We want to bid on the regional education authority's tender for its technical colleges. They need a small six-axis collaborative robot arm that students can work right beside, for pick-and-place and machine-tending exercises. Expect about 400 arms a year. Bids are scored on price and upkeep, so aim for a build cost under €6,500 without the control box. A college technician should be able to swap a faulty section on site with hand tools.

It has to carry 3 kg, gripper included, at a reach of 590 mm from shoulder to wrist centre, and repeat within 0.1 mm. Joint speeds are 180°/s, and 200°/s at the wrist. The base and the tool must each turn a full turn either way. In class it moves for a few hours a day and is seldom stretched right out with a full load. Keep it under 20 kg, because two people carry it between benches. It needs IP54, and no cables along the outside to snag. If the power fails it must stay where it is in any pose, and we must be able to free someone with the motors dead. ISO 10218-1 applies.

The benches have six M6 threads, 15 mm deep, on a 140 mm circle, plus two opposite 6 mm pins on a 134 mm circle, each midway between two threads. Grippers fit ISO 9409-1-50-4-M6 and need 24 V and a handful of signals. Our control box supplies 48 V DC and EtherCAT, and can switch separate supplies if you need them; allow 100 W in typical use. We're a machining and assembly shop, with €80,000 for all tooling and four fitters, so nothing that has to be matched by hand.

The designer's answer:

**What a stretched arm asks of each joint**

The worst pose is level and fully stretched. I split the 590 mm into an upper arm of 266 and a forearm of 324, with 175 from the wrist centre to the tool face. The load then hangs 765 mm from the shoulder.

With estimated masses for upper arm, elbow, forearm, wrist and tool head, J2 bears 9.81 x (2.1 x 0.13 + 3.1 x 0.30 + 1.6 x 0.46 + 2.3 x 0.62 + 0.8 x 0.72 + 3 x 0.765) = 61 N m. The same sum gives about 30 N m at J3 and 7 at J5. A gripper puts the load's centre perhaps 100 mm beyond the face, which adds 2.9 N m to each: 64, 33 and 10.

J1 lifts nothing. The stretched arm has an inertia of about 3.7 kg m², so reaching 180°/s in 0.3 s takes 39 N m. J4 sees about the same 10 N m as J5, with the wrist bent. J6 sees 3 N m from a load 100 mm off its axis.

**Two joints in each housing**

Six single-joint housings would mean 2,400 housings and 2,400 drive boards a year. I put two crossing joints in each of three housings, which halves both, and one board drives two axes. This is the main saving toward the €6,500. It also gives the technician three sections to swap.

Both links hang on the same side of the housings, so J1, J4 and J6 stay on one line when the arm is upright.

**Gears: backlash first, then torque**

A planetary reducer with 3 arcmin of backlash would move the tool 0.00087 x 765 = 0.67 mm, against the 0.1 mm allowed. I therefore take strain wave gears, hat type, with built-in crossed roller bearings. With the rigid ring as output the ratio is 101, so 180°/s needs 3,030 rpm and 200°/s about 3,370.

The sizes are 20, 17 and 14, all of the high-torque kind. They are rated at 52, 31 and 10 N m, with average limits of 64, 51 and 14 and peaks of 95, 70 and 28. J2's 61 N m is thus above its rating. Lifting the stretched arm with the load 100 mm out, J2 has 95 - 64 = 31 N m left to speed up about 4.2 kg m², so 180°/s then takes 4.2 x 3.14 / 31 = 0.43 s.

The next gear is 110 mm across. With the same 2.5 mm of housing round it, the barrel would grow from 95 to 115. Scaled by the cube of the diameter, the 4.2 kg shoulder gains about 3 kg, and the arm reaches the 20 kg limit. Classroom duty seldom holds that pose, so I keep the smaller gear for now; its life under that duty must be worked out before release.

The frameless motors give 1, 0.5 and 0.25 N m. Through the gear, at an assumed 75% efficiency, that is 76, 38 and 19 N m for good. The brakes hold 1.4, 0.7 and 0.3 N m on the motor shafts, so 141, 71 and 30 N m at the joints.

**A drive meant to go together without matching**

Each drive is a cartridge built on a turned 6061 carrier. Carrier and brake plate hold the shaft bearings, and the carrier's spigot centres the gear. Both centring spigots have a mean play of 0.01 mm, and each piece's centring faces are turned in one chucking. The aim is a wave generator within 0.02 mm of the gear's axis, with no shimming.

A wave washer preloads the shoulder's shaft bearings with 170 N. That exceeds the estimated 95 N by which the wave generator thrusts toward the motor at peak torque, so the shaft stays on its shoulder.

**Wires through the middle**

Full turns either way rule out a fixed cable beside a joint, and slip rings add cost and wear. A stainless tube runs through each hollow motor shaft, with a bore of 13 mm at the shoulder and 10 elsewhere. It turns with the output, so the wires never touch the fast shaft.

No plug passes a tube. The wires are threaded with their crimped contacts, which are clicked into their housings afterwards. Ties at both ends keep the twist away from the contacts. In each link the plugs sit under a round cover, where a technician can reach them.

**Cast links and housings, moulded covers**

The links are curved and hollow. Milled from solid, they would have to be split and rejoined. Pressure die casting cannot form these enclosed hollows with solid cores, and its dies would eat the tooling money. Cored sand castings in A356, heat treated to T6, need only patterns and core boxes.

The link walls are 5 mm. At the upper arm's waist, about 56 x 61 mm, 95 N m gives 95,000 x 30.5 / 551,000 = 5 MPa, so pouring and stiffness set the wall there. The screw bosses are thicker than the wall and must be fed when the links are poured.

The covers of links and housings are PC-ABS from six small moulds. The tool head is turned from 6061 bar, which needs no tooling.

**Joints that hold by friction**

Each link is centred on the gear's output and clamped by a ring of screws. Fourteen M3 at 3 kN on a 31 mm radius carry 14 x 3,000 x 0.15 x 0.031 = 195 N m, against J2's peak of 95. The elbow's fourteen M2.5 carry 113 against 70, and the wrist's eight M3 carry 79 against 28.

A 3 mm dowel only sets the angle. It is pressed into the bare link and slips into the gear, so no press force crosses the rollers.

**Stopping, and freeing a person**

The control box feeds three 48 V supplies. One drives the motors, one feeds brake coils and gate drivers, and one keeps logic, encoders and gripper alive. A stop opens the first two, and the spring-applied brakes close. Students stand within reach, so a safety-rated monitor must also trip that stop when a joint passes its set position, speed or force. Those limits are to be worked out, and may mean less than 180°/s in class. To free someone, the box energises the second, leaves the first dead and lifts one brake at a time. The freed joint would then drop, at J2 under as much as 64 N m, so the drive board must short that motor's windings while its brake is lifted. That drags on a helper's push too, so how slowly the joint sinks, and whether one person can still push it clear, is to be tested.

**Keeping dust out and heat moving**

Lip seals run at each joint, O-rings close the gears, and foam gaskets lie under the covers. There are no vents. The power transistors therefore sit on soft pads against two shelves cast into each housing, and the motors shed heat through their carriers. The temperatures inside and on the skin are still to be worked out.

**Assembly and service**

Fitters build the six cartridges, set two in each housing, and add the board and rear cover. The arm is then stacked from the base up, with the link screws driven through the cover openings, at J6 through the open tool head and at J1 from below. To swap a section, a technician opens the covers, cuts the ties, parts the plugs, takes off their brackets and the earth lugs, and undoes the link screws. For the shoulder the base must first come off the bench, and for the wrist the tool head's board comes out too. New ties and sealant go in, and the zeros must then be stored again.

**Check against the brief**

- 3 kg at 590 mm: not shown. With the load's centre at the tool face J2 bears 61 N m against an average limit of 64, too close on estimated masses, and over the rated 52. With the centre 100 mm out J2 has no margin, and J3 is also over its rating. Unless masses taken from the model bring J2 clearly lower, the arm beyond it must be lightened, or the next gear fitted and its weight saved elsewhere; that pose is then to be tested.
- Repeatability of 0.1 mm: to be tested. One step of the 18-bit output encoder is 0.02 mm at 765 mm.
- 180 and 200°/s: to be tested under load; the drives are rated for them, but beside students the monitor may have to hold them lower; if so, the buyer must be asked.
- Full turns at base and tool: met, ±360°, though the wires' life under that twist is to be tested. There are no hard stops; the controller keeps the limits, and holds J2, J3 and J5 shorter so that the arm misses itself and the table. The output encoders are absolute over one turn only; storing the turn count through a power cut isn't in the model yet.
- Under 20 kg: met, 17 kg.
- IP54: to be tested.
- No cables along the outside: met up to the tool head, where the gripper's lead plugs in.
- Holding without power: met for an arm at rest, 141, 71 and 30 N m against 64, 33 and 10. How far it sags before the brakes bite is to be tested.
- Release with dead motors, and ISO 10218-1: missed until the shorted windings and the monitor are in, and then to be tested. The stop circuit, current loop and bus link are untried. The release needs 48 V, so in a power cut the box must have a reserve.
- Bench pattern: met for the six M6 bolts on 140 mm, which enter the 15 mm threads by 12.4. The pin holes are in the right places, but both are drawn at 6 mm with no play: the buyer must give the pins' tolerances, and one hole must become a slot.
- Tool pattern: met, with four M6 on 50 mm round a 31.5 mm recess. A rim of 70 mm would keep out a tool that locates round the standard's 63, so the part that stands out of the head is turned to 63. Screws on a 62 mm circle would cut into that rim. Six M2.5 therefore sit outside it on 68.5 mm, sunk in a 75 mm shoulder, and at 2 kN each carry 6 x 2,000 x 0.15 x 0.034 = 61 N m against J6's peak of 28.
- Gripper supply: met, with 24 V fused at 0.5 A, and ten of the socket's twelve poles left for signals. What current the grippers draw must be asked.
- 48 V: met. EtherCAT and 100 W: to be tested.
- Swap with hand tools: to be tested on a college bench.
- Nothing matched by hand: missed as it stands, and to be tested. By estimate, about 2 drives in 100 will miss the 0.02 mm and need another carrier or plate. The limits on both pieces must be narrowed, and shaft bearings of a closer class bought, until any set will do; how far, and at what price, has to be worked out.
- Build cost and tooling: not costed. Shared housings and boards, sand castings and small moulds serve them. Quotes must be in before we bid, to set against €6,500 and €80,000.
- 400 a year with four fitters: not shown. That is 100 arms each, so the hours per arm must be worked out.

The model that follows still lacks the monitor, the shorted windings, the stored turn count, the slot for a bench pin and the closer limits. I won't release it until the first three have proved themselves; the slot and the closer limits must be in before the first series.

design.py (build123d, millimetres) builds the pieces and their assembly, and ends with product, the parts list, where each made piece names the folder of its shop programs. Its other words: bodies: what moves as one, the first standing still; joins: how the copies of a body hold; joints: a tree, each at 0 in the pose drawn; couples: gears, screws, belts and cables; cables: drawn only; order: each copy with the way it comes from, and how far; show: about six seconds of the product at work; stands: false if it is held, hung or bolted down; mounted: what a wall, door or bench holds; yearly: how many are made in a year; spec: the ratings, loads, sizes and flows of such a product; drives: what moves each axis; tools: tool points with their payload; unit: two parts of one bought reducer or screw; tolerances: datums, sizes and fits that matter, by piece. Part 1 of 3:

FILE: design.py
"""Six-axis collaborative arm of three dual-joint modules: 3 kg payload, 590 mm reach."""

import math
from functools import cache

from build123d import *


# ---- Axes
TABLE_Z = 12.4  # the mounting face; the base bolts go this far into the table
SHOULDER_HEIGHT = 192.5
UPPER_ARM = 266
FOREARM = 324
TOOL_LENGTH = 175
J2_Z = TABLE_Z + SHOULDER_HEIGHT
J3_Z = J2_Z + UPPER_ARM
J5_Z = J3_Z + FOREARM
TOOL_Z = J5_Z + TOOL_LENGTH
RATIO = 101  # flexspline held, rigid ring as output

# ---- Fits and edges
SLIP = 0.04  # comes off the shaft of every pilot and bonded seat
CLOSE = 0.02  # the same, for those that keep cable tube, seals and encoders on one axis
TRUE = 0.01  # the same, as a mean, for the two spigots that centre the wave generator within 0.02 of the gear's axis; the gear's recess is H6
FINE, COAXIAL = 0.02, 0.015  # the band of those spigots, and how true the carrier's bearing seat runs to its stator seat
K5 = 0.01  # interference of a bearing's fast ring, and of the wave generator
TIGHT = 0.03  # interference of the cable tube in its flange
LEAD = 0.5  # lead-in chamfer
SEAM = 0.5  # running gap between a joint ring and its link, and the seam of a rear cover
CLEAR = {2: 2.4, 2.5: 2.9, 3: 3.4, 4: 4.5, 6: 6.6}
PITCH = {2: 0.4, 2.5: 0.45, 3: 0.5, 4: 0.7, 6: 1, 16: 1.5, 20: 1.5}
GASKET, SEATED = 1.5, 1  # soft closed-cell foam, free and on its stops
REAR_GASKET, REAR_SEATED = 2, 1.3  # thicker, for the 0.15 by which the posts stray
GRIP = 0.4  # oversize of rubber seals and grommets
O_CORD, O_DEPTH, O_WIDTH = 1.5, 1.15, 2  # every O-ring and its groove: squeezed 23%, filled to 77%

# ---- Common to all six drives
CARRIER_FLANGE, CARRIER_FLOOR, CARRIER_WALL = 4, 3, 4
GEAR_SPIGOT = 1.5  # the carrier's pilot in the gear
GEAR_KEEPER_D, GEAR_KEEPER_SINK, GEAR_KEEPER_TAP = 4.2, 2.2, 7  # two sunk M2 screws hold the gear on the carrier until the drive is in its housing
CLOCK_OUT, CLOCK_HOLE = 6, 3.1  # the carrier's dowel clocks the gear, and stands so far into the housing
PLATE, PLATE_SPIGOT = 4, 1.5
PLATE_SCREWS, PLATE_TAP = 4, 6.5
BRAKE_T, BRAKE_SINK = 9.5, 1.3
BRAKE_PILOT = 0.5
DISC_PLAY = 0.25  # the brake disc floats along its square, so that both linings grip and both come free
WAVE_ROOM, WAVE_PRESS = 2, 0.6  # the preload washer: working height, and how much higher it is when free, as drawn
SEAL_W = 3
LAND_UNDER, SEAL_RAMP = 0.2, 1.5  # the seal's land is thinner than the journal, so that the bearing passes clear of it; a 15 degree cone leads the lip on
ENCODER_HUB, ENCODER_GAP, READER_LIFT = 3.2, 0.6, 8
SET_SCREW_D, SET_SCREW_L = 2, 4
BRIDGE_W, BRIDGE_T, BRIDGE_WALL, BRIDGE_SKIRT = 26, 3.8, 2, 3  # the encoder bridge, which is centred on the brake's rim
BRIDGE_SEAT, BRIDGE_SINK, TUBE_BEARING_W = 3, 2.3, 4
CLAMP_T, CLAMP_SCREW, CLAMP_BORE = 2.5, (-10, 8.5), 20  # the plate on the bridge to which the harness is tied as it leaves the tube
CLAMP_TIE_X, CLAMP_NECK = -16.5, 11
TIE_W, TIE_STOP, TIE_EAR = 2.5, 2.2, 2  # a cable tie; ears begin so far from its middle, and keep it on its tongue
OUTPUT_T, OUTPUT_SPIGOT = 4, 5
RIM_OUT = 2.5  # the gear's rim stands out of the housing and carries the joint ring
RING_ROOM = 6  # room in the ring for that rim and the screw heads
TUBE_WALL = 1  # at its two seats
DOWEL_D, DOWEL_L = 3, 12
DOWEL_IN_GEAR = 4  # a link's dowel passes the output flange, and slips so far into the gear
KEEPER_SUNK = 0.14  # an ISO 10642 M3 head in a countersink 7 across

# ---- Housings and rear covers
HOUSING_WALL, SEAT_RELIEF = 4.5, 3.5
COVER_WALL, COVER_LIP = 3.5, 1  # the gasket lies between this lip and the housing's spigot
MOUTH_H, MOUTH_WALL, MOUTH_PLAY = 4, 1.5, 0.12  # that spigot, square to the seam; it takes a knock on the cover
BEAD_DEPTH, BEAD_STOCK = 3, 1.5  # the cast bead from which it is milled
BACK_EDGE = 5
ROOT = 0.6  # inside corners of the mouldings
SHELF_X0, SHELF_X1, SHELF_Y, SHELF_W, SHELF_FACE = 11, 18, 13, 35, 62  # shelves that bear and cool the board
POSTS, POST_WAY = (37, 28), 7  # the cover's posts stand on the shelves, and pass the board without touching it
BOARD_SCREWS = (51, 25)
PCB = 1.6
BOARD_D, BOARD_FLATS, BOARD_LIFT = 64, 48, 3
BOARD_X = SHELF_X1 + BOARD_LIFT
# Places on the drive board for the roll axis; those of the pitch axis are the same, turned half round. Latches face the free edges
BOARD_SIDE = {"roll": 1, "pitch": -1}
PLUG_AT = {"Harness plug": (-8, -17), "Motor plug": (7.5, -17), "Bus plug": (-10, -9.7), "Encoder plug": (0, 10)}
FET_X, FET_Y, FET_W, FET_H = (21, 25.25), (-4.5, 0, 4.5), 3.3, 1
POWER_PLUG_H, BUS_PLUG_H, SIGNAL_PLUG_H = 13, 7.3, 6
PAD_L, PAD_W, PAD_T = 9, 14, 2.5  # the pad is squeezed by a fifth
WELL_FLOOR, WASHER_T = 2, 0.5

# ---- Links. A row is a section: outer edge x, z; inner edge x, z; outer width; inner width.
ARM_ROWS = ((-135.5, 0, -80.3, 0, 89, 96), (-135.5, 14, -80.3, 14, 87.5, 94.5), (-135.3, 36, -80.3, 36, 81, 89), (-135, 65, -80, 65, 71, 79),
            (-134, 100, -78.5, 100, 62, 69), (-132, 135, -76, 135, 58, 64), (-129, 170, -73.7, 170, 59, 65), (-125.5, 203, -72.2, 203, 64, 71),
            (-122.7, 231, -71.8, 231, 72.5, 79), (-121.3, 253, -71.8, 253, 78.5, 84.5), (-121, 266, -71.8, 266, 80, 86))
FOREARM_ROWS = ((0, -4, 0, 52, 86.5, 86.5), (-14, -3, -11, 53.8, 85.5, 85.5), (-34, 2, -25, 56.6, 82, 82), (-57, 13, -40, 62, 77, 77), (-80, 30, -52, 70, 70, 71),
                (-97, 52, -60.5, 82, 63, 64), (-106, 80, -65.5, 98, 57, 59), (-111, 118, -69, 126, 53, 57), (-114, 157, -71, 159, 55.5, 60),
                (-115, 184, -70, 184, 63.5, 69), (-115.3, 203, -69.4, 203, 70.5, 75.5), (-115.3, 215, -69.3, 215, 72, 77))
LINK_CORNER, LINK_CROWN = 3, 1
COLLAR, FACE_OVER = {"pitch": 4.5, "roll": 9}, 8  # the collar that meets a joint ring, and how far round it the link is faced
LINK_WALL = 5
FOOT_SLOPE, FOOT_COVER_TOP = 9, 53
WEB, WEB_HOLE, SPOT_DEPTH = 7, 24, 1.5  # the wall that is screwed to a joint's output
BRACKET_POSTS, BRACKET_LIFT, BRACKET_T = 34, 10, 1.5
# Two mated Molex Micro-Fit 3.0 pairs (43025 in 43020) lie side by side on each bracket: 2 x 4 poles for the rails, 2 x 2 for the bus
INLINE_X, INLINE_L, INLINE_H, INLINE_LATCH = 20, 24.8, 8.3, 2.7
INLINE_W = {"Inline plug": 12.9, "Bus inline plug": 6.9}
TONGUE_W, TONGUE_END = sum(INLINE_W.values()), 37
PLUG_TIE_X, WIRE_TIE_X, WIRES_W, WIRES_H = 26, 15, 14.5, 3.5  # the second tie keeps the joint's twist from the contacts
LUG_T, POST_STUD, POST_TAP = 0.8, 6, 7
LID_H, LID_WALL, LID_EDGE, LID_NOTCH, LID_INSET = 6.5, 2, 2.5, 10, 6
LID_TAP, LID_SLEEVE, LID_RIBS = 8.5, 5.5, 12

# ---- Base
BASE_D, BASE_RIM, BASE_NECK = 156, 22, (50.5, 60)
BASE_MOUTH, BASE_LEDGE, BASE_KNEE, BASE_ROOF = 48.5, 13, (68, 18.5), 45  # the hollow: a ledge round its mouth bears the cover
BOSS_R, BOSS_W = 59, 25  # behind the pockets
BASE_BOLTS, BASE_PCD, BASE_FOOT = 6, 140, 11
BASE_WASHER = (6.4, 12, 1.6)  # sunk in the spot face
POCKET_W, POCKET_R, POCKET_SPOT = 15, 63.6, 12.5
SOCKET_TURN, SOCKET_Z, SOCKET_FACE, SOCKET_THREAD = 30, 17.5, 70.5, 12  # the connector, at the back between two bolts
SOCKET_M, SOCKET_SPOT, SOCKET_BOSS = 20, 27, 30
BASE_DOWELS, BASE_DOWEL_D, BASE_DOWEL_DEPTH, DOWEL_TURN = 134, 6, 12, 60
SOLE_D, SOLE_T, SOLE_SINK, SOLE_PCD, SOLE_TAP = 121, 3, 4.3, 108, 5  # the cover lies inside the solid foot that bolts and dowels pass
BASE_BOARD_D, BASE_BOARD_FLATS, BASE_BOARD_X, BASE_BOARD_POSTS, BASE_PLUG_X = 45, 26, -33, 37, 11  # the bus transformer's board, under the roof

# ---- Tool head; rim, recess, threads and pin hole are those of ISO 9409-1-50-4-M6
HEAD_D, HEAD_EDGE = 81.5, 2
HEAD_BORE, HEAD_HOLLOW, HEAD_HOLLOW_Z = 54, 70, (16, 31)  # the hollow lightens the far end of the arm
FLANGE_D, FLANGE_PROUD = 75, 5  # the shoulder let into the head, and how far the rim stands out of it
FLANGE_T, FLANGE_SCREWS, FLANGE_PCD, FLANGE_SINK, FLANGE_TAP = 12, 6, 68.5, 8, 9  # the M2.5 heads lie outside the rim, below the shoulder's face
FLANGE_DOWEL_IN = 8  # the dowel that clocks the flange to J6 is pressed so far into the head
FLANGE_SPIGOT = 5  # its O-ring lies inside the screw circle
FLANGE_POCKET, FLANGE_POCKET_DEPTH = 40, 8  # lightens the far end of the arm
O_RING_Z = -FLANGE_T - FLANGE_SPIGOT / 2
TOOL_SOCKET_R, TOOL_SOCKET_Z, TOOL_SOCKET_TAIL = 36.5, 41, 10  # sunk in the back of the head, clear of the tool
ISO_PCD, ISO_RECESS, ISO_DEPTH, ISO_PIN, ISO_THREAD_DEPTH = 50, 31.5, 6, 6, 8
ISO_RIM = 63  # never larger, so CLOSE comes off it
TOOL_BOARD_D, TOOL_BOARD_LIFT, TOOL_BOARD_HOLE = 50, 15, 12  # the harness comes up through the board
TOOL_PLUG_AT = {"Tool supply plug": (14, 10), "Tool plug": (-14, 0), "Bus plug": (20, 0)}  # all on top
HEAD_WIRES_W, HEAD_WIRES_H, HEAD_TIE_Z = 7, 3, 5.5  # under the board the harness is tied to an upright tongue
HEAD_BEND_X = -HEAD_WIRES_H / 2 - 2 * BRACKET_T


class Module:
    """Sizes of a dual-joint module. A drive's z runs toward its output, from the seat of the gear."""

    def __init__(self, **sizes):
        self.__dict__.update(sizes)
        self.sunk = self.rim - RIM_OUT  # the housing's end face
        self.link_face = self.sunk + self.ring + SEAM
        self.recess = self.length + OUTPUT_T - self.link_face
        self.carrier = self.motor + 2 * CARRIER_WALL
        self.stack_top = -CARRIER_FLOOR - 1 - self.winding
        self.rotor_top, self.rotor_end = self.stack_top + 0.5, self.stack_top - self.stack - 0.5
        self.plate_top = self.stack_top - self.stack - self.winding - 2
        self.carrier_end = self.plate_top - PLATE_SPIGOT
        self.plate_back = self.plate_top - PLATE
        self.rear_bearing = self.plate_back + BRAKE_PILOT + WAVE_ROOM
        self.brake_back = self.plate_back - BRAKE_T
        self.ring_stop = self.brake_back - 0.5  # the shaft's shoulder for its encoder ring
        self.shaft_end = self.ring_stop - ENCODER_HUB
        self.reader = self.brake_back - READER_LIFT
        self.tube_stop = self.reader + ENCODER_GAP + ENCODER_HUB  # the tube's shoulder for its encoder ring
        self.bridge_floor = self.reader - PCB
        self.bridge_back = self.bridge_floor - BRIDGE_T
        self.tube_end = self.bridge_floor - BRIDGE_SEAT - 0.2
        self.tube_bearing_d = self.tube + 6
        self.encoder = self.tube_bearing_d + 17
        self.seal_z = self.bearing_w - CARRIER_FLOOR + 0.5
        self.land, self.clip, self.square = self.journal - LAND_UNDER, self.journal - 1, self.neck + 0.2
        self.cam_0, self.cam_1 = self.length - 16, self.length - 8
        self.flange_low, self.flange_top = self.length - OUTPUT_SPIGOT, self.length + OUTPUT_T
        self.flange_floor = self.flange_low + SEAL_W
        self.shaft_tip = self.flange_floor - 0.5
        self.gear_recess = self.pilot + 2
        self.face_ring, self.spigot_ring_z = self.gear_recess + 3, self.length - OUTPUT_SPIGOT / 2  # the O-rings that shut the gear's grease in
        self.spigot_ring = self.flex + 1 - 2 * O_CORD
        self.gear_tap = self.gear_screw - self.rim - CARRIER_FLANGE + 1
        self.lead_r = (self.motor + self.gap_d) / 4


SHOULDER = Module(name="Shoulder", r=47.5, pitch=68.5, roll=113.5, ring=10, belly=48.6, back=79, back_r=40.5, blend=18, seam=42, slant=34,
                  lid=81, lid_x=141,
                  size="20 high-torque", gear=90, rim=20.5, length=33.5, pilot=70, flex=50, gear_pcd=84, gear_n=12, gear_screw=30, link_pcd=62, link_n=16, link_m=3,
                  motor=70, stack=14, winding=5, gap_d=51, rotor_bore=40, journal=25, bearing="6805", bearing_d=37, bearing_w=7, race=28.8, ball=3.5, seal_d=32,
                  wave_w=3, wave_t=0.75, preload=170, neck=22, bore=19, clip_t=1.2, groove=22.9, tube=15, tube_body=16, tube_bearing="6702", brake=64, post=50,
                  rated=52, average=64, peak=95, speed=180, motor_nm=1, amps=9.2, brake_nm=1.4, gear_g=(440, 310, 60), motor_g=(171, 70, 98), brake_g=190, wave_g=1.9)
ELBOW = Module(name="Elbow", r=42.5, pitch=60, roll=98.5, ring=10, belly=45.3, back=71, back_r=38, blend=16, seam=40, slant=29,
               lid=72, lid_x=125.6,
               size="17 high-torque", gear=80, rim=19, length=32.5, pilot=60, flex=43, gear_pcd=74, gear_n=12, gear_screw=30, link_pcd=54, link_n=16, link_m=2.5,
               motor=60, stack=10, winding=4.5, gap_d=43, rotor_bore=33, journal=20, bearing="6804", bearing_d=32, bearing_w=7, race=23.8, ball=3.5, seal_d=26,
               wave_w=3, wave_t=0.6, preload=145, neck=17, bore=14, clip_t=1.2, groove=18, tube=12, tube_body=13, tube_bearing="6701", brake=56, post=40,
               rated=31, average=51, peak=70, speed=180, motor_nm=0.5, amps=5.5, brake_nm=0.7, gear_g=(325, 205, 40), motor_g=(92, 46, 54), brake_g=145, wave_g=1.3)
WRIST = Module(name="Wrist", r=38, pitch=56.5, roll=96.5, ring=11, belly=40.6, back=64.5, back_r=33, blend=13, seam=34, slant=27,
               lid=64, lid_x=120,
               size="14 high-torque", gear=70, rim=16.5, length=28.5, pilot=50, flex=35, gear_pcd=64, gear_n=8, gear_screw=25, link_pcd=44, link_n=10, link_m=3,
               motor=50, stack=8, winding=4, gap_d=35, rotor_bore=26, journal=17, bearing="6803", bearing_d=26, bearing_w=5, race=19.9, ball=2.5, seal_d=23,
               wave_w=2.2, wave_t=0.45, preload=80, neck=15, bore=13.3, clip_t=1, groove=15.2, tube=12, tube_body=12.7, tube_bearing="6701", brake=48, post=40,
               rated=10, average=14, peak=28, speed=200, motor_nm=0.25, amps=3.4, brake_nm=0.3, gear_g=(250, 135, 25), motor_g=(55, 28, 33), brake_g=105, wave_g=0.6)

UP = (Align.CENTER, Align.CENTER, Align.MIN)
DOWN = (Align.CENTER, Align.CENTER, Align.MAX)
FLIP = Rot(180, 0, 0)


# ---- Frames. A module's origin is where its axes cross; its pitch output looks to -x, its roll output to +z.
MODULE_AT = {SHOULDER: Pos(0, 0, J2_Z) * Rot(180, 0, 0), ELBOW: Pos(0, 0, J3_Z), WRIST: Pos(0, 0, J5_Z)}


def drive_frame(m, axis):
    if axis == "pitch":
        return Plane((m.sunk - m.pitch, 0, 0), x_dir=(0, 0, 1), z_dir=(-1, 0, 0)).location
    return Plane((0, 0, m.roll - m.sunk), x_dir=(-1, 0, 0), z_dir=(0, 0, 1)).location


def hub_frame(m, axis):
    """The face of the link on that output, in the product; z runs into the link."""
    return MODULE_AT[m] * drive_frame(m, axis) * Pos(0, 0, m.link_face)


def lid_frame(m, axis):
    """The seat of that hub's round cover, in the hub's frame."""
    top = Pos(0, 0, m.lid_x - m.pitch - m.ring - SEAM) if axis == "pitch" else Pos(-1, 0, FOOT_COVER_TOP) * Rot(0, -FOOT_SLOPE, 0)
    return top * Pos(0, 0, -SEATED - LID_H)


def seam_plane(m):
    return Plane((m.seam, 0, 0), x_dir=(0, 1, 0), z_dir=(math.cos(math.radians(m.slant)), 0, -math.sin(math.radians(m.slant))))


BASE_AT = Pos(0, 0, TABLE_Z) * Rot(0, 0, SOCKET_TURN)
ARM_AT = Pos(0, 0, J2_Z)
FOREARM_AT = Pos(hub_frame(ELBOW, "roll").position)
HEAD_AT = hub_frame(WRIST, "roll")
BASE_HUB = BASE_AT.inverse() * hub_frame(SHOULDER, "roll")
ARM_HUBS = [(m, axis, ARM_AT.inverse() * hub_frame(m, axis)) for m, axis in ((SHOULDER, "pitch"), (ELBOW, "pitch"))]
FOREARM_HUBS = [(m, axis, FOREARM_AT.inverse() * hub_frame(m, axis)) for m, axis in ((ELBOW, "roll"), (WRIST, "pitch"))]
BASE_H = BASE_HUB.position.Z
BASE_DECK = BASE_HUB * Pos(BASE_BOARD_X, 0, SHOULDER.recess + WEB) * Rot(0, 0, 90)  # where the posts of the base board stand
BASE_BOARD_AT = BASE_AT * BASE_DECK * Pos(0, 0, BRACKET_LIFT)
HEAD_FLOOR = WRIST.recess + WEB
TOOL_SOCKET = Plane((-TOOL_SOCKET_R, 0, TOOL_SOCKET_Z), x_dir=(0, 0, 1), z_dir=(-1, 0, 0)).location
HEAD_H = TOOL_Z - FLANGE_PROUD - HEAD_AT.position.Z


# ---- Hole patterns, as (x, y)
def circle_of(pcd, count, start=0.0):
    turns = [math.radians(start + 360 * k / count) for k in range(count)]
    return [(pcd / 2 * math.cos(t), pcd / 2 * math.sin(t)) for t in turns]


def gear_holes(m):
    return circle_of(m.gear_pcd, m.gear_n, 180 / m.gear_n)


def gear_keeper_holes(m):
    return circle_of(m.gear_pcd - 0.5, 2, 90)


def clock_hole(m):
    return circle_of(m.gear_pcd, 1, 180)


def link_holes(m):
    """The two gaps in the circle take the output flange's own screws."""
    return [p for k, p in enumerate(circle_of(m.link_pcd, m.link_n, 90)) if k % (m.link_n // 2)]


def keeper_holes(m):
    return circle_of(m.link_pcd - 3, 2, 90)


def dowel_hole(m):
    return circle_of(m.link_pcd, 1, 90 + 540 / m.link_n)


def plate_holes(m):
    return circle_of(m.motor + CARRIER_WALL, PLATE_SCREWS, 45)


def brake_holes(m):
    return circle_of(m.brake - 6.5, 3)


def lid_holes(m):
    return circle_of(m.lid - 2 * LID_INSET, 2, 90)


def reader_holes(m):
    return circle_of(m.encoder + 6, 2, 90)


def plug_at(piece, axis):
    return tuple(BOARD_SIDE[axis] * v for v in PLUG_AT[piece])


BRACKET_HOLES = circle_of(BRACKET_POSTS, 2, 90)
POST_HOLES, BOARD_HOLES = ([(i * x / 2, j * y / 2) for i in (-1, 1) for j in (-1, 1)] for x, y in (POSTS, BOARD_SCREWS))
CLAMP_HOLES = [(CLAMP_SCREW[0], side * CLAMP_SCREW[1]) for side in (-1, 1)]
HEAD_EARTH_HOLE, HEAD_CLAMP_HOLES = circle_of(BRACKET_POSTS, 1), circle_of(BRACKET_POSTS, 5)[2:4]
HEAD_LUG = Pos(*HEAD_EARTH_HOLE[0], HEAD_FLOOR) * Rot(0, 0, 130)
BASE_BOARD_HOLES = circle_of(BASE_BOARD_POSTS, 2)
BASE_HOLES = circle_of(BASE_PCD, BASE_BOLTS, -SOCKET_TURN)
BASE_DOWEL_HOLES = circle_of(BASE_DOWELS, 2, DOWEL_TURN)
SOLE_HOLES = circle_of(SOLE_PCD, BASE_BOLTS, -SOCKET_TURN)
FLANGE_HOLES = circle_of(FLANGE_PCD, FLANGE_SCREWS, 30)
FLANGE_DOWEL_HOLE = circle_of(FLANGE_PCD, 1, 60)
ISO_HOLES = circle_of(ISO_PCD, 4, 45)
ISO_PIN_HOLE = circle_of(ISO_PCD, 1)


def at_height(points, z):
    return [Pos(x, y, z) for x, y in points]


# ---- Sketches
def half_section(*corners):
    """Half section of a round piece, for a revolve about z. A corner is (diameter, z) or (diameter, z, chamfer)."""
    points = []
    for k, corner in enumerate(corners):
        before, here, after = (Vector(c[0] / 2, c[1]) for c in (corners[k - 1], corner, corners[(k + 1) % len(corners)]))
        points += [here + (p - here).normalized() * corner[2] for p in (before, after)] if len(corner) > 2 else [here]
    with BuildSketch(Plane.XZ) as section:
        with BuildLine():
            Polyline(*points, close=True)
        make_face()
    return section.sketch


def ring_section(outer, inner, z0, z1):
    return half_section((inner, z0), (outer, z0), (outer, z1), (inner, z1))


def shaft_square(m, d, play, z):
    """The hole for a round seat with four flats, which drives the wave generator or the brake disc."""
    with BuildSketch(Plane.XY.offset(z)) as square:
        Circle(d / 2)
        Rectangle(m.square + play, m.square + play, mode=Mode.INTERSECT)
    return square.sketch


def barrel_section(m, wall=0.0):
    with BuildSketch(Plane.XZ) as section:
        with BuildLine():
            front, belly, back = (-m.pitch, wall - m.r), (0, wall - m.belly), (m.back, wall - m.back_r)
            Spline(front, belly, back, tangents=((m.pitch, 1.6 * (m.r - m.belly)), (m.back, 2.2 * (m.belly - m.back_r))))
            Polyline(back, (m.back, 0), (-m.pitch, 0), front)
        make_face()
    return section.sketch


def neck_section(m, wall=0.0):
    """The roll barrel, which flares into the belly of the pitch barrel."""
    with BuildSketch(Plane.XZ) as section:
        with BuildLine():
            top, root = (wall - m.r, m.roll), (wall - m.belly + 0.7, 0)
            Bezier(top, (wall - m.r, 0.6 * m.roll), (wall - m.r, 0.3 * m.roll), root)
            Polyline(root, (0, 0), (0, m.roll), top)
        make_face()
    return section.sketch


@cache
def seam_outline(m, inset, low, high, less=0.0):
    """What stays that far inside the skin between two heights over the slanted seam, less a margin: twelve arcs in the seam's plane."""
    barrel = Solid.revolve(barrel_section(m, inset).face(), 360, Axis.X)
    under, over = (plane.to_local_coords(barrel.split(plane, Keep.TOP).faces().filter_by(GeomType.PLANE).sort_by(Axis.X)[0]) for plane in map(seam_plane(m).offset, (low, high)))
    middle, points = Vector(0, under.center().Y), []
    for x, y in circle_of(2, 24):
        ray = Edge.make_line(middle, middle + Vector(x, y) * 2 * m.r)
        points.append(middle + Vector(x, y) * (min((ray.closest_points(cut.outer_wire())[0] - middle).length for cut in (under, over)) - less))
    with BuildSketch() as outline:
        with BuildLine():
            for k in range(0, 24, 2):
                ThreePointArc(points[k - 2], points[k - 1], points[k])
        make_face()
    return outline.sketch


def mouth_outline(m, less=0.0):
    """The spigot on which the rear cover sits."""
    return seam_outline(m, COVER_WALL, REAR_SEATED, MOUTH_H, MOUTH_PLAY + less)


def link_section(row, wall, ridged):
    """A rounded box section, crowned on its two broad faces; on the pattern they come to a ridge at the parting."""
    xo, zo, xi, zi, outer, inner = row
    half = math.hypot(xi - xo, zi - zo) / 2 - wall
    a, b, c, d = (-half, wall - outer / 2), (-half, outer / 2 - wall), (half, inner / 2 - wall), (half, wall - inner / 2)
    crown, rise = (Polyline, 1.4 * LINK_CROWN) if ridged else (ThreePointArc, LINK_CROWN)
    with BuildSketch(Plane(((xo + xi) / 2, 0, (zo + zi) / 2), x_dir=(xi - xo, 0, zi - zo), z_dir=(zo - zi, 0, xi - xo))) as section:
        with BuildLine():
            crown(a, (-half - rise, 0), b)
            Line(b, c)
            crown(c, (half + rise, 0), d)
            Line(d, a)
        make_face()
        fillet([v for v in section.vertices() if abs(v.Y) > 1], LINK_CORNER)
    return section.sketch.face()


# ---- Outer bodies; with a wall, the room inside them
@cache
def module_body(m, wall=0.0):
    with BuildPart() as body:
        revolve(barrel_section(m, wall), Axis.X)
        revolve(neck_section(m, wall), Axis.Z)
        fillet([e for e in body.edges(Select.LAST).filter_by(GeomType.BSPLINE) if e.center().Z > 0], m.blend + wall)
    return body.part


@cache
def dome_body(m, wall=0.0):
    with BuildPart() as dome:
        revolve(barrel_section(m, wall), Axis.X)
        if wall:
            split(bisect_by=Plane.YZ.offset(m.back - wall), keep=Keep.BOTTOM)
        fillet(dome.faces().filter_by(GeomType.PLANE).sort_by(Axis.X)[-1].edges(), BACK_EDGE - wall)
    return dome.part


@cache
def link_body(rows, wall=0.0, ridged=False):
    """A loft through the rows, closed at each end by half a turn of the end section."""
    sections = [link_section(row, wall, ridged) for row in rows]
    ends = []
    for k, way in ((0, -1), (-1, 1)):
        xo, zo, xi, zi = rows[k][:4]
        end = Solid.revolve(sections[k].split(Plane.XZ, Keep.BOTTOM), 180, Axis((xo, 0, zo), Vector(xi - xo, 0, zi - zo) * way))
        if xo == xi:  # the forearm's foot runs on at its slope
            end = end.transform_geometry(Matrix([[1, 0, 0, 0], [0, 1, 0, 0], [-math.tan(math.radians(FOOT_SLOPE)), 0, 1, 0]]))
        ends.append(end)
    return Solid.make_loft([s.outer_wire() for s in sections]).fuse(*ends)


@cache
def housing_room(m):
    """What the core leaves open between the two gear seats and the rear opening"""
    with BuildPart() as room:
        add(module_body(m, HOUSING_WALL))
        for axis in ("pitch", "roll"):
            seat = drive_frame(m, axis) * Pos(0, 0, -CARRIER_FLANGE - m.gear_tap - 4)  # chamfered to clear the other drive's brake
            revolve(seat * half_section((0, 0), (2 * m.r + 4, 0, SEAT_RELIEF), (2 * m.r + 4, 50), (0, 50)), seat.z_axis, mode=Mode.SUBTRACT)
        for side in (-1, 1):
            with BuildSketch(Plane(((SHELF_X0 + SHELF_X1 + SPOT_DEPTH) / 2, side * SHELF_Y, 0), x_dir=(1, 0, 0), z_dir=(0, side, 0))):
                RectangleRounded(SHELF_X1 + SPOT_DEPTH - SHELF_X0, SHELF_W, 1.5)
            extrude(amount=m.r, taper=-1, mode=Mode.SUBTRACT)
        with BuildSketch(seam_plane(m).offset(-BEAD_DEPTH)):
            Circle(2 * m.r)
            add(mouth_outline(m, MOUTH_WALL + BEAD_STOCK), mode=Mode.SUBTRACT)
        extrude(amount=BEAD_DEPTH + MOUTH_H + BEAD_STOCK, mode=Mode.SUBTRACT)
    return room.part


def link_room(rows, hubs):
    """What the core leaves open in a link: the beam, and an opening with two screw bosses under each cover"""
    with BuildPart() as room:
        add(link_body(rows, LINK_WALL))
        for m, axis, hub in hubs:
            seat = Plane(hub * lid_frame(m, axis))
            with Locations(hub * Pos(0, 0, m.recess + WEB + SPOT_DEPTH)):
                Cylinder(m.r - 1, 30, align=DOWN, mode=Mode.SUBTRACT)
            with Locations(seat.offset(-3.5)):
                Cylinder(m.lid / 2 + 4, 20, align=UP, mode=Mode.SUBTRACT)
            with Locations(seat.offset(-5)):
                Cylinder(m.lid / 2 - 4.5, 30, align=UP)
            with BuildSketch(seat.offset(-LID_TAP - 4)):
                with PolarLocations(m.lid / 2 - LID_INSET + 10, 2, 90):
                    SlotOverall(30, 10)
            extrude(amount=40, mode=Mode.SUBTRACT)
    return room.part


@cache
def hub_cuts(m):
    """All that is cut for a joint's output: pilot recess, cable hole, spot-faced screw holes, dowel hole and post threads"""
    top = m.recess + WEB
    with BuildPart() as cuts:
        revolve(half_section((0, -1), (m.pilot + 2 * LEAD + 2, -1), (m.pilot, LEAD), (m.pilot, m.recess), (WEB_HOLE, m.recess), (WEB_HOLE, top + 3), (0, top + 3)), Axis.Z)
        for points, d, spot in [(link_holes(m), CLEAR[m.link_m], 2 * m.link_m + 0.5), (BRACKET_HOLES, 3, 8)]:
            with Locations(*at_height(points, top)):
                Cylinder(d / 2, WEB + 1, align=DOWN)
                Cylinder(spot / 2, 3, align=UP)
        with Locations(*dowel_hole(m)):
            Cylinder((DOWEL_D - 0.02) / 2, top + 3, align=UP)
    return cuts.part


# ---- Castings
@cache
def base_body():
    """The outside of the base, with its cast bolt pockets."""
    with BuildPart() as body:
        with BuildSketch(Plane.XZ) as section:
            with BuildLine():
                Polyline((SHOULDER.r, BASE_H), (0, BASE_H), (0, 0), (BASE_D / 2, 0), (BASE_D / 2 - 0.6, BASE_RIM))
                cone = Line((BASE_D / 2 - 0.6, BASE_RIM), BASE_NECK)
                TangentArc(BASE_NECK, (SHOULDER.r, BASE_H), tangent=cone % 1)
            make_face()
            fillet(section.vertices().filter_by_position(Axis.Y, BASE_RIM - 1, BASE_RIM + 1), 4)
        revolve(axis=Axis.Z)
        with BuildSketch(Plane.XY.offset(BASE_FOOT + SPOT_DEPTH)):
            with PolarLocations(POCKET_R + 12, BASE_BOLTS, -SOCKET_TURN):
                RectangleRounded(24, POCKET_W, 2)
        extrude(amount=40, taper=-1.5, mode=Mode.SUBTRACT)
    return body.part


@cache
def base_room():
    roof = BASE_H - SHOULDER.recess - WEB - SPOT_DEPTH
    with BuildPart() as room:
        with BuildSketch(Plane.XZ) as section:
            Polygon((0, -5), (BASE_MOUTH, -5), (BASE_MOUTH, BASE_LEDGE), (BASE_KNEE[0], BASE_LEDGE), BASE_KNEE, (BASE_ROOF, roof), (0, roof), align=None)
            fillet([v for v in section.vertices() if v.X > 1 and v.Y > 1], 3)
        revolve(axis=Axis.Z)
        with BuildSketch(Plane.XY.offset(-5)):
            with PolarLocations(BOSS_R + 15, BASE_BOLTS, -SOCKET_TURN):
                RectangleRounded(30, BOSS_W, 6)
            with PolarLocations(BASE_DOWELS / 2 + 9, 2, DOWEL_TURN):
                SlotOverall(30, 12)
            with Locations((SOCKET_FACE - SOCKET_THREAD + 15, 0)):
                RectangleRounded(30, SOCKET_BOSS, 3)
        extrude(amount=roof, mode=Mode.SUBTRACT)
    return room.part


def make_base():
    with BuildPart() as base:
        add(base_body())
        add(base_room(), mode=Mode.SUBTRACT)
        add(BASE_HUB * hub_cuts(SHOULDER), mode=Mode.SUBTRACT)
        with Locations(*at_height(BASE_HOLES, BASE_FOOT)):
            Cylinder(CLEAR[6] / 2, BASE_FOOT, align=DOWN, mode=Mode.SUBTRACT)
            Cylinder(POCKET_SPOT / 2, 3, align=UP, mode=Mode.SUBTRACT)
        with Locations(*BASE_DOWEL_HOLES):
            Cylinder(BASE_DOWEL_D / 2, BASE_DOWEL_DEPTH, align=UP, mode=Mode.SUBTRACT)
        Cylinder(SOLE_D / 2 + 0.5, SOLE_SINK, align=UP, mode=Mode.SUBTRACT)
        with Locations(*at_height(SOLE_HOLES, SOLE_SINK)):
            Cylinder(1.5, SOLE_TAP, align=UP, mode=Mode.SUBTRACT)
        with Locations(Plane.YZ.offset(SOCKET_FACE) * Pos(0, SOCKET_Z)):  # M20 x 1.5, spot-faced
            Cylinder(SOCKET_M / 2, 30, align=DOWN, mode=Mode.SUBTRACT)
            Cylinder(SOCKET_SPOT / 2, 10, align=UP, mode=Mode.SUBTRACT)
        with Locations(BASE_DECK), Locations(*BASE_BOARD_HOLES):
            Cylinder(1.5, POST_TAP, align=DOWN, mode=Mode.SUBTRACT)
            Cylinder(4, 3, align=UP, mode=Mode.SUBTRACT)
    return base.part


def make_housing(m):
    with BuildPart() as housing:
        add(module_body(m))
        seam = seam_plane(m)
        split(bisect_by=seam, keep=Keep.BOTTOM)
        add(housing_room(m), mode=Mode.SUBTRACT)
        extrude(seam * mouth_outline(m), MOUTH_H, dir=seam.z_dir)
        extrude(seam.offset(MOUTH_H) * mouth_outline(m, MOUTH_WALL), MOUTH_H + BEAD_DEPTH + 0.5, dir=-seam.z_dir, mode=Mode.SUBTRACT)
        for axis in ("pitch", "roll"):  # H7 seats of gear and stator carrier
            frame = drive_frame(m, axis)
            deep = -CARRIER_FLANGE - m.gear_tap - 5
            seats = half_section((0, m.sunk + 0.5), (m.gear + 2 * LEAD + 1, m.sunk + 0.5), (m.gear, m.sunk - LEAD), (m.gear, -CARRIER_FLANGE),
                                 (m.carrier, -CARRIER_FLANGE, LEAD), (m.carrier, deep), (0, deep))
            revolve(frame * seats, frame.z_axis, mode=Mode.SUBTRACT)
            with Locations(frame), Locations(*at_height(gear_holes(m), -CARRIER_FLANGE)):
                Cylinder(1.5, m.gear_tap, align=DOWN, mode=Mode.SUBTRACT)
            with Locations(frame), Locations(*at_height(clock_hole(m), -CARRIER_FLANGE)):
                Cylinder(CLOCK_HOLE / 2, CLOCK_OUT + 0.5, align=DOWN, mode=Mode.SUBTRACT)
        with Locations(Plane.YZ.offset(SHELF_X1)):
            Cylinder(SHELF_FACE / 2, 4, align=UP, mode=Mode.SUBTRACT)
            for points, d in ((POST_HOLES, 3), (BOARD_HOLES, 2.5)):
                with Locations(*points):
                    Cylinder(d / 2, 10, align=DOWN, mode=Mode.SUBTRACT)
    return housing.part


def hollow_link(rows, hubs):
    with BuildPart() as link:
        add(link_body(rows))
        for m, axis, hub in hubs:  # a collar meets the joint ring
            with Locations(hub * Pos(0, 0, -2)):
                Cylinder(m.r - 0.5, COLLAR[axis] + 2, align=UP)
            with Locations(hub):
                Cylinder(m.r + FACE_OVER, 15, align=DOWN, mode=Mode.SUBTRACT)
        add(link_room(rows, hubs), mode=Mode.SUBTRACT)
        for m, axis, hub in hubs:
            add(hub * hub_cuts(m), mode=Mode.SUBTRACT)
            with Locations(hub * lid_frame(m, axis)):
                Cylinder(m.lid / 2 + 0.4, 15, align=UP, mode=Mode.SUBTRACT)
                with Locations(*lid_holes(m)):
                    Cylinder(2, LID_TAP, align=DOWN, mode=Mode.SUBTRACT)
    return link.part


def make_upper_arm():
    return hollow_link(ARM_ROWS, ARM_HUBS)


def make_forearm():
    return hollow_link(FOREARM_ROWS, FOREARM_HUBS)


# ---- Covers
def post_top(m):
    return SHELF_X1 + m.post


@cache
def rear_cover_outside(m):
    """The dome with its four screw wells."""
    with BuildPart() as outside:
        add(dome_body(m))
        with Locations(Plane.YZ.offset(post_top(m))), Locations(*POST_HOLES):
            Cylinder(CLEAR[3] / 2, 3, align=UP, mode=Mode.SUBTRACT)
            with Locations((0, 0, 2)):
                Cone(3.1, 3.5, 20, align=UP, mode=Mode.SUBTRACT)
    return outside.part


@cache
def rear_cover_room(m):
    with BuildPart() as room:
        add(dome_body(m, COVER_WALL))
        with Locations(Plane.YZ.offset(post_top(m))), Locations(*POST_HOLES):
            Cone(4.6, 5, 20, align=UP, mode=Mode.SUBTRACT)
        fillet(room.faces().filter_by(GeomType.PLANE).sort_by(Axis.X)[-1].inner_wires().edges(), ROOT)
        add(dome_body(m, COVER_LIP).split(seam_plane(m).offset(REAR_SEATED), Keep.BOTTOM))
    return room.part


def make_rear_cover(m):
    with BuildPart() as cover:
        add(rear_cover_outside(m))
        split(bisect_by=seam_plane(m).offset(SEAM), keep=Keep.TOP)
        add(rear_cover_room(m), mode=Mode.SUBTRACT)
    return cover.part


def make_rear_gasket(m):
    with BuildPart() as gasket:
        extrude(seam_outline(m, COVER_LIP, SEAM, REAR_SEATED, 0.2), REAR_GASKET, dir=(0, 0, 1))
        extrude(mouth_outline(m), REAR_GASKET, dir=(0, 0, 1), mode=Mode.SUBTRACT)
    return gasket.part


@cache
def lid_body(m, wall=0.0):
    with BuildPart() as body:
        Cone(m.lid / 2 - wall, m.lid / 2 - wall - 0.3, LID_H - wall, align=UP)
        fillet(body.edges().sort_by(Axis.Z)[-1], max(LID_EDGE - wall, 0.8))
        with BuildSketch(Plane.XY.offset(LID_WALL - wall)):  # screw notches
            with PolarLocations(m.lid / 2 - LID_INSET + 10, 2, 90):
                SlotCenterToCenter(20, LID_NOTCH + 1.6 * wall)
        notches = extrude(amount=LID_H, taper=-2, mode=Mode.PRIVATE)
        for notch in notches.solids():
            add(notch.fillet(ROOT, notch.edges().group_by(Axis.Z)[0]) if not wall else notch, mode=Mode.SUBTRACT)
    return body.part


def lid_outside(m):
    with BuildPart() as outside:
        add(lid_body(m))
        with Locations(*lid_holes(m)):
            Hole(LID_SLEEVE / 2 + 0.1)
    return outside.part


def lid_room(m):
    """Three ribs keep the rim on its gasket between the two screws"""
    with BuildPart() as room:
        add(lid_body(m, LID_WALL))
        with BuildSketch(Plane.XY.offset(0.7)):
            with GridLocations(1, LID_RIBS, 1, 3):
                Rectangle(m.lid, 1.1)
        extrude(amount=LID_H, taper=-1, mode=Mode.SUBTRACT)
    return room.part


def make_link_cover(m):
    with BuildPart() as cover:
        add(lid_outside(m))
        add(lid_room(m), mode=Mode.SUBTRACT)
    return cover.part


def make_link_gasket(m):
    with BuildPart() as gasket:
        with BuildSketch():
            Circle(m.lid / 2)
            Circle(m.lid / 2 - 4, mode=Mode.SUBTRACT)
            with Locations(*lid_holes(m)):
                Circle(5)
                Circle(LID_SLEEVE / 2, mode=Mode.SUBTRACT)
        extrude(amount=GASKET)
    return gasket.part


# ---- Turned pieces. Each profile runs from the +z end to the -z end: first the outside, then the bore.
def round_section(outside, bore):
    return half_section(*outside, *reversed(bore))

def joint_ring_profile(m):
    lip, seal, room = m.pilot + 2, m.pilot + 8, m.gear
    outside = [(2 * m.r, m.ring, 0.6), (2 * m.r, 0, 0.6)]
    bore = [(lip, m.ring), (lip, RING_ROOM + SEAL_W), (seal, RING_ROOM + SEAL_W), (seal, RING_ROOM, 0.3), (room, RING_ROOM), (room, 0, 0.3)]
    return outside, bore


def make_joint_ring(m):
    with BuildPart() as ring:
        revolve(round_section(*joint_ring_profile(m)), Axis.Z)
    return ring.part


def carrier_profile(m):
    nose, tip, flange, body, stator = m.bearing_d + 5, m.seal_z + SEAL_W + 1, m.gear - 0.4, m.carrier - SLIP, m.motor + SLIP
    spigot, seat = m.gear_recess - TRUE, m.bearing_d - K5
    outside = [(nose, tip, LEAD), (nose, GEAR_SPIGOT), (spigot, GEAR_SPIGOT, 0.3), (spigot, 0), (flange, 0), (flange, -CARRIER_FLANGE, LEAD),
               (body, -CARRIER_FLANGE), (body, m.carrier_end, 0.3)]
    bore = [(m.journal + 2, tip), (m.journal + 2, tip - 1), (m.seal_d, tip - 1), (m.seal_d, m.seal_z - 0.5, 0.3), (seat, m.seal_z - 0.5),
            (seat, -CARRIER_FLOOR, LEAD), (m.motor - 2, -CARRIER_FLOOR), (m.motor - 2, m.stack_top), (stator, m.stack_top), (stator, m.carrier_end, 0.3)]
    return outside, bore


def make_stator_carrier(m):
    with BuildPart() as carrier:
        revolve(round_section(*carrier_profile(m)), Axis.Z)
        revolve(ring_section(m.face_ring + O_CORD + O_WIDTH, m.face_ring + O_CORD - O_WIDTH, -O_DEPTH, 0), Axis.Z, mode=Mode.SUBTRACT)
        with Locations(*clock_hole(m)):
            Hole((DOWEL_D - 0.02) / 2)
        with Locations(*(place * FLIP for place in at_height(gear_keeper_holes(m), -CARRIER_FLANGE))):
            CounterBoreHole(1.1, GEAR_KEEPER_D / 2, GEAR_KEEPER_SINK)
        with Locations(*gear_holes(m)):
            Hole(CLEAR[3] / 2)
        with Locations(*at_height(plate_holes(m), m.carrier_end)):
            Cylinder(1, PLATE_TAP, align=UP, mode=Mode.SUBTRACT)
    return carrier.part


def brake_plate_profile(m):
    boss, top, spigot = m.bearing_d + 6, m.rear_bearing + m.bearing_w, m.motor + SLIP - TRUE
    outside = [(boss, top, LEAD), (boss, m.plate_top), (spigot, m.plate_top, 0.3), (spigot, m.carrier_end), (m.carrier - 0.4, m.carrier_end), (m.carrier - 0.4, m.plate_back)]
    return outside, [(m.bearing_d, top, LEAD), (m.bearing_d, m.plate_back)]


def make_brake_plate(m):
    with BuildPart() as plate:
        revolve(round_section(*brake_plate_profile(m)), Axis.Z)
        with Locations(*plate_holes(m)):
            Hole(1.1)
        with Locations(*brake_holes(m)):
            Hole(1.25)
        with Locations((-m.lead_r, 0)):  # way of the motor lead
            Hole(2.25)
    return plate.part


def shaft_profile(m, stock=0.0):
    """Circlip groove and flats lie on a step that is thinner than the free lip of the seal which passes over them."""
    journal, land, cam, neck, seat = (d + stock for d in (m.journal + K5, m.land, m.clip + K5, m.neck - CLOSE, m.rotor_bore - SLIP))
    shoulder, collar, step, front, rear = m.race - 0.8, m.rotor_bore + 3, m.flange_low - 0.5, m.bearing_w - CARRIER_FLOOR, m.rear_bearing + m.bearing_w
    gear_end = [(neck, m.shaft_tip, LEAD), (neck, step), (cam, step, 0.2), (cam, m.cam_0), (land, m.cam_0 - SEAL_RAMP),
                (land, m.seal_z), (journal, front), (journal, -CARRIER_FLOOR), (shoulder, -CARRIER_FLOOR), (shoulder, m.rotor_top + 2), (collar, m.rotor_top + 2)]
    brake_end = [(collar, m.rotor_top), (seat, m.rotor_top), (seat, m.rotor_end, LEAD), (shoulder, m.rotor_end), (shoulder, rear), (journal, rear),
                 (journal, m.ring_stop, 0.3), (neck, m.ring_stop), (neck, m.shaft_end, 0.3)]
    return gear_end + brake_end, [(m.bore, m.shaft_tip), (m.bore, m.shaft_end)]


def make_motor_shaft(m):
    with BuildPart() as shaft:
        revolve(round_section(*shaft_profile(m)), Axis.Z)
        revolve(ring_section(m.clip + 1, m.groove, m.cam_1, m.cam_1 + m.clip_t + 0.1), Axis.Z, mode=Mode.SUBTRACT)  # DIN 471 groove
        for z, length in ((m.cam_0, 12), (m.plate_back - 1, -12)):
            with BuildSketch(Plane.XY.offset(z)):
                Circle(m.journal)
                Rectangle(m.square, m.square, mode=Mode.SUBTRACT)
            extrude(amount=length, mode=Mode.SUBTRACT)
    return shaft.part


def output_flange_profile(m):
    """Its spigot holds the seal that runs on the motor shaft's tip, and keeps the gear's grease out of the shaft."""
    top, rim, spigot, low = m.flange_top, m.pilot - 0.4, m.flex + 1 - CLOSE, m.flange_low
    outside = [(rim, top, LEAD), (rim, m.length, 0.3), (spigot, m.length), (spigot, low, LEAD)]
    bore = [(m.tube - TIGHT, top), (m.tube - TIGHT, m.flange_floor), (m.neck + 6, m.flange_floor), (m.neck + 6, low, 0.3)]
    return outside, bore


def make_output_flange(m):
    with BuildPart() as flange:
        revolve(round_section(*output_flange_profile(m)), Axis.Z)
        revolve(ring_section(m.flex + 1, m.flex + 1 - 2 * O_DEPTH, m.spigot_ring_z - O_WIDTH / 2, m.spigot_ring_z + O_WIDTH / 2), Axis.Z, mode=Mode.SUBTRACT)
        with Locations(*link_holes(m)):
            Hole(CLEAR[m.link_m] / 2, 50)
        with Locations(*dowel_hole(m)):
            Hole(1.6, 50)
        with Locations(*at_height(keeper_holes(m), m.length + OUTPUT_T)):
            CounterSinkHole(CLEAR[3] / 2, 3.5, counter_sink_angle=90)
    return flange.part


def tube_profile(m, stock=0.0):
    """One seat is pressed into the output flange; the other takes the encoder ring and the bearing."""
    front, rear, hole = m.tube + stock, m.tube - K5 + stock, m.tube - 2 * TUBE_WALL
    outside = [(front, m.flange_top, 0.3), (front, m.flange_floor), (m.tube_body, m.flange_floor), (m.tube_body, m.tube_stop), (rear, m.tube_stop), (rear, m.tube_end, 0.3)]
    return outside, [(hole, m.flange_top), (hole, m.tube_end)]


def make_cable_tube(m):
    with BuildPart() as tube:
        revolve(round_section(*tube_profile(m)), Axis.Z)
    return tube.part


def bridge_profile(m):
    outer, top, seat, lip = m.brake + 2 * BRIDGE_WALL, m.brake_back + BRIDGE_SKIRT, m.tube_bearing_d - K5, m.bridge_floor - BRIDGE_SEAT
    bore = [(m.brake, top, 0.3), (m.brake, m.bridge_floor), (seat, m.bridge_floor, 0.3), (seat, lip), (m.tube_bearing_d - 2, lip), (m.tube_bearing_d - 2, m.bridge_back)]
    return [(outer, top, 0.3), (outer, m.bridge_back)], bore


def make_encoder_bridge(m):
    """Carries the cable tube's bearing, which turns at the joint's speed only and centres the reader"""
    with BuildPart() as bridge:
        revolve(round_section(*bridge_profile(m)), Axis.Z)
        Box(BRIDGE_W, 2 * m.brake, -2 * m.bridge_back, align=DOWN, mode=Mode.INTERSECT)
        with Locations(*at_height(reader_holes(m), m.bridge_back)):
            Hole(CLEAR[2.5] / 2)
            Hole(2.4, BRIDGE_SINK)
        with Locations(*CLAMP_HOLES):
            Hole(1.25, -m.bridge_back)
    return bridge.part


def head_bore():
    seat = HEAD_H + FLANGE_PROUD - FLANGE_T
    return [(FLANGE_D, HEAD_H, 0.3), (FLANGE_D, seat), (HEAD_BORE, seat, 1), (HEAD_BORE, HEAD_FLOOR), (WEB_HOLE, HEAD_FLOOR)]


def head_section():
    with BuildSketch(Plane.XZ) as section:
        with BuildLine():
            TangentArc((HEAD_D / 2, HEAD_H - 12), (WRIST.r + 0.4, 0), tangent=(0, -1))
            Polyline((WRIST.r + 0.4, 0), (0, 0), (0, HEAD_H), (HEAD_D / 2, HEAD_H), (HEAD_D / 2, HEAD_H - 12))
        make_face()
        fillet(section.vertices().group_by(Axis.Y)[-1].sort_by(Axis.X)[-1], HEAD_EDGE)
    return section.sketch


def make_tool_head():
    with BuildPart() as head:
        revolve(head_section(), Axis.Z)
        bore = head_bore()
        revolve(half_section((0, HEAD_H), (FLANGE_D + 0.6, HEAD_H), (FLANGE_D, HEAD_H - 0.3), *bore[1:-1], (0, bore[-1][1])), Axis.Z, mode=Mode.SUBTRACT)
        revolve(ring_section(HEAD_HOLLOW, WEB_HOLE, *HEAD_HOLLOW_Z), Axis.Z, mode=Mode.SUBTRACT)
        add(hub_cuts(WRIST), mode=Mode.SUBTRACT)
        with Locations(*at_height(HEAD_EARTH_HOLE + HEAD_CLAMP_HOLES, HEAD_FLOOR)):
            Cylinder(1.5, WEB, align=DOWN, mode=Mode.SUBTRACT)
        with Locations(*at_height(FLANGE_DOWEL_HOLE, bore[1][1])):
            Cylinder((DOWEL_D - 0.02) / 2, FLANGE_DOWEL_IN, align=DOWN, mode=Mode.SUBTRACT)
        with Locations(*at_height(FLANGE_HOLES, bore[1][1])):
            Cylinder(1.25, FLANGE_TAP, align=DOWN, mode=Mode.SUBTRACT)
        with Locations(TOOL_SOCKET):  # M16 x 1.5, spot-faced
            Cylinder(8, TOOL_SOCKET_TAIL, align=DOWN, mode=Mode.SUBTRACT)
            Cylinder(10.5, 6, align=UP, mode=Mode.SUBTRACT)
    return head.part


def tool_flange_profile():
    rim, shoulder, spigot, end = ISO_RIM - CLOSE, FLANGE_D - SLIP, HEAD_BORE - 0.1, -FLANGE_T - FLANGE_SPIGOT
    floor = end + FLANGE_POCKET_DEPTH
    return ([(rim, 0, 0.8), (rim, -FLANGE_PROUD), (shoulder, -FLANGE_PROUD, 0.3), (shoulder, -FLANGE_T, LEAD), (spigot, -FLANGE_T), (spigot, end, LEAD)],
            [(ISO_RECESS, 0, LEAD), (ISO_RECESS, -ISO_DEPTH), (0, -ISO_DEPTH), (0, floor), (FLANGE_POCKET, floor), (FLANGE_POCKET, end)])


def make_tool_flange():
    with BuildPart() as flange:
        revolve(round_section(*tool_flange_profile()), Axis.Z)
        revolve(ring_section(HEAD_BORE, HEAD_BORE - 2 * O_DEPTH, O_RING_Z - O_WIDTH / 2, O_RING_Z + O_WIDTH / 2), Axis.Z, mode=Mode.SUBTRACT)
        with Locations(*ISO_HOLES, *ISO_PIN_HOLE):
            Hole(ISO_PIN / 2, ISO_THREAD_DEPTH)
        with Locations(*FLANGE_HOLES):
            CounterBoreHole(CLEAR[2.5] / 2, 2.4, FLANGE_SINK)
        with Locations(*at_height(FLANGE_DOWEL_HOLE, -FLANGE_T)):
            Cylinder((DOWEL_D + 0.02) / 2, DOWEL_L - FLANGE_DOWEL_IN + 1, align=UP, mode=Mode.SUBTRACT)
    return flange.part


# ---- Sheet and boards
def make_base_gasket():
    with BuildPart() as gasket:
        Cylinder(SOLE_D / 2, GASKET, align=UP)
        Hole(BASE_MOUTH)
        with Locations(*SOLE_HOLES):
            Hole(3)
    return gasket.part


def make_base_cover():
    with BuildPart() as cover:
        Cylinder(SOLE_D / 2, SOLE_T, align=UP)
        with Locations(*(place * FLIP for place in at_height(SOLE_HOLES, 0))):
            CounterSinkHole(CLEAR[3] / 2, 3.5, counter_sink_angle=90)
    return cover.part


def make_plug_bracket():
    with BuildPart() as bracket:
        with BuildSketch() as blank:
            with BuildLine(mode=Mode.PRIVATE) as bow:
                CenterArc((0, 0), BRACKET_POSTS / 2, -90, 180)
            SlotArc(bow.edge(), 8)
            with Locations((TONGUE_END, 0)):
                RectangleRounded(TONGUE_END - WIRE_TIE_X, TONGUE_W, 1, align=(Align.MAX, Align.CENTER))
            with Locations((WIRE_TIE_X, 0)), GridLocations(1, WIRES_W + 1, 1, 2):
                Circle(1.5, mode=Mode.SUBTRACT)
            with Locations(*BRACKET_HOLES):
                Circle(CLEAR[3] / 2, mode=Mode.SUBTRACT)
        extrude(blank.sketch, BRACKET_T)
    return bracket.part


def tie_tongue(root, tie, width):
    """A tongue along x, from its root to the ears beyond its tie."""
    ears = tie + math.copysign(TIE_STOP + TIE_EAR / 2, tie - root)
    with BuildSketch() as tongue:
        with Locations(((root + ears) / 2, 0)):
            Rectangle(abs(ears - root), width)
        with Locations((ears, 0)):
            RectangleRounded(TIE_EAR, width + 3, 0.8)
    return tongue.sketch


def clamp_foot(holes):
    (x, y), _ = holes
    with BuildSketch() as foot:
        with Locations((x, 0)):
            SlotCenterToCenter(2 * abs(y), 7, rotation=90)
    return foot.sketch


def make_harness_clamp():
    with BuildPart() as clamp:
        with BuildSketch():
            add(clamp_foot(CLAMP_HOLES))
            add(tie_tongue(CLAMP_SCREW[0], CLAMP_TIE_X, CLAMP_NECK))
            Circle(CLAMP_BORE / 2, mode=Mode.SUBTRACT)
            with Locations(*CLAMP_HOLES):
                Circle(CLEAR[2.5] / 2, mode=Mode.SUBTRACT)
        extrude(amount=CLAMP_T)
    return clamp.part


def head_clamp_foot(end):
    """The flat part of the tool head's clamp, with its neck running on to that x."""
    with BuildSketch() as foot:
        add(clamp_foot(HEAD_CLAMP_HOLES))
        with Locations((end, 0)):
            Rectangle(end - HEAD_CLAMP_HOLES[0][0], HEAD_WIRES_W, align=(Align.MAX, Align.CENTER))
        with Locations(*HEAD_CLAMP_HOLES):
            Circle(CLEAR[3] / 2, mode=Mode.SUBTRACT)
    return foot.sketch


def make_head_clamp():
    """Bent up beside the axis, at a radius of one thickness."""
    with BuildPart() as clamp:
        extrude(head_clamp_foot(HEAD_BEND_X), BRACKET_T)
        revolve(clamp.faces().sort_by(Axis.X)[-1], Axis((HEAD_BEND_X, 0, 2 * BRACKET_T), (0, -1, 0)), 90)
        upright = Plane((-HEAD_WIRES_H / 2, 0, 0), x_dir=(0, 0, 1), z_dir=(-1, 0, 0))
        extrude(upright * tie_tongue(2 * BRACKET_T, HEAD_TIE_Z, HEAD_WIRES_W), BRACKET_T)
    return clamp.part


def make_drive_board():
    with BuildPart() as board:
        with BuildSketch():
            Circle(BOARD_D / 2)
            Rectangle(BOARD_D, BOARD_FLATS, mode=Mode.INTERSECT)
            with Locations(*POST_HOLES):
                Circle(POST_WAY / 2, mode=Mode.SUBTRACT)
            with Locations(*BOARD_HOLES):
                Circle(1.35, mode=Mode.SUBTRACT)
        extrude(amount=PCB)
    return board.part


def make_tool_board():
    with BuildPart() as board:
        with BuildSketch():
            Circle(TOOL_BOARD_D / 2)
            Circle(TOOL_BOARD_HOLE / 2, mode=Mode.SUBTRACT)
            with Locations(*BRACKET_HOLES):
                Circle(1.6, mode=Mode.SUBTRACT)
        extrude(amount=PCB)
    return board.part


def make_base_board():
    with BuildPart() as board:
        with BuildSketch():
            Circle(BASE_BOARD_D / 2)
            Rectangle(BASE_BOARD_D, BASE_BOARD_FLATS, mode=Mode.INTERSECT)
            with Locations(*BASE_BOARD_HOLES):
                Circle(1.6, mode=Mode.SUBTRACT)
        extrude(amount=PCB)
    return board.part


# ---- Bought units
# Teeth are left out, rollers and balls are the rings that they sweep, and the oval wave generator is round
def make_gear_housing(m):
    """Outer race of the crossed roller bearing, with the hat-shaped flexspline; drilled and tapped to order."""
    outer, race, mid, brim = m.gear - SLIP, m.pilot + 0.4, m.rim / 2 + 1.5, GEAR_SPIGOT + 1
    with BuildPart() as housing:
        revolve(half_section((outer, 0, LEAD), (outer, m.rim, 0.3), (race, m.rim), (race, mid + 3), (race + 6, mid), (race, mid - 3), (race, brim + 0.6), (m.flex + 0.6, brim + 0.6),
                             (m.flex + 0.6, m.cam_1), (m.flex - 0.6, m.cam_1), (m.flex - 0.6, brim), (m.gear_recess, brim), (m.gear_recess, 0)), Axis.Z)
        with Locations(*gear_holes(m)):
            Hole(1.75)
        with Locations(*gear_keeper_holes(m)):
            Hole(1, GEAR_KEEPER_TAP)
        with Locations(*clock_hole(m)):
            Hole(CLOCK_HOLE / 2, DOWEL_L - CARRIER_FLANGE - CLOCK_OUT + 1)
    return housing.part


def make_gear_output(m):
    """Inner race with the rigid gear ring, drilled and tapped to order."""
    outer, mid, low = m.pilot - SLIP, m.rim / 2 + 1.5, GEAR_SPIGOT + 3
    with BuildPart() as output:
        revolve(half_section((m.flex + 1, low), (outer, low), (outer, mid - 3), (outer + 6, mid), (outer, mid + 3), (outer, m.length, LEAD), (m.flex + 1, m.length, LEAD)), Axis.Z)
        for points, d, depth in ((link_holes(m), m.link_m, 7), (keeper_holes(m), 3, 7), (dowel_hole(m), DOWEL_D + 0.02, DOWEL_IN_GEAR + 1)):
            with Locations(*at_height(points, m.length)):
                Hole(d / 2, depth)
    return output.part


def make_wave_generator(m):
    with BuildPart() as cam:
        with Locations((0, 0, m.cam_0)):
            Cylinder(m.flex / 2 - 0.5, m.cam_1 - m.cam_0, align=UP)
        extrude(shaft_square(m, m.clip, SLIP, m.cam_0), m.cam_1 - m.cam_0, mode=Mode.SUBTRACT)
    return cam.part


def make_stator(m):
    low = m.stack_top - m.stack
    with BuildPart() as stack:
        revolve(half_section((m.gap_d, low), (m.motor, low), (m.motor, m.stack_top, 0.3), (m.gap_d, m.stack_top)), Axis.Z)
        with Locations((0, 0, low)), PolarLocations(m.gap_d / 2, 18):
            Box(2.4, 1.2, m.stack, align=UP, mode=Mode.SUBTRACT)
    return stack.part


def make_windings(m):
    """The end turns; the copper in the slots counts with the stator."""
    outer, inner = m.motor - 4, m.gap_d + 2.6
    with BuildPart() as windings:
        for root, way in ((m.stack_top, 1), (m.stack_top - m.stack, -1)):
            end = root + way * m.winding
            revolve(half_section((inner, root), (outer, root), (outer, end, 1.2), (inner, end, 1.2)), Axis.Z)
            with Locations((0, 0, end)), PolarLocations(m.lead_r, 18, 10):
                Box(12, 0.9, 1.5 * m.winding, mode=Mode.SUBTRACT)
    return windings.part


def make_rotor(m):
    outer = m.gap_d - 1.2
    with BuildPart() as rotor:
        revolve(half_section((m.rotor_bore, m.rotor_end), (outer, m.rotor_end), (outer, m.rotor_top), (m.rotor_bore, m.rotor_top, 0.4)), Axis.Z)
        with Locations((0, 0, m.rotor_end)), PolarLocations(outer / 2, 20):
            Box(4, 0.5, m.stack + 1, align=UP, mode=Mode.SUBTRACT)
    return rotor.part
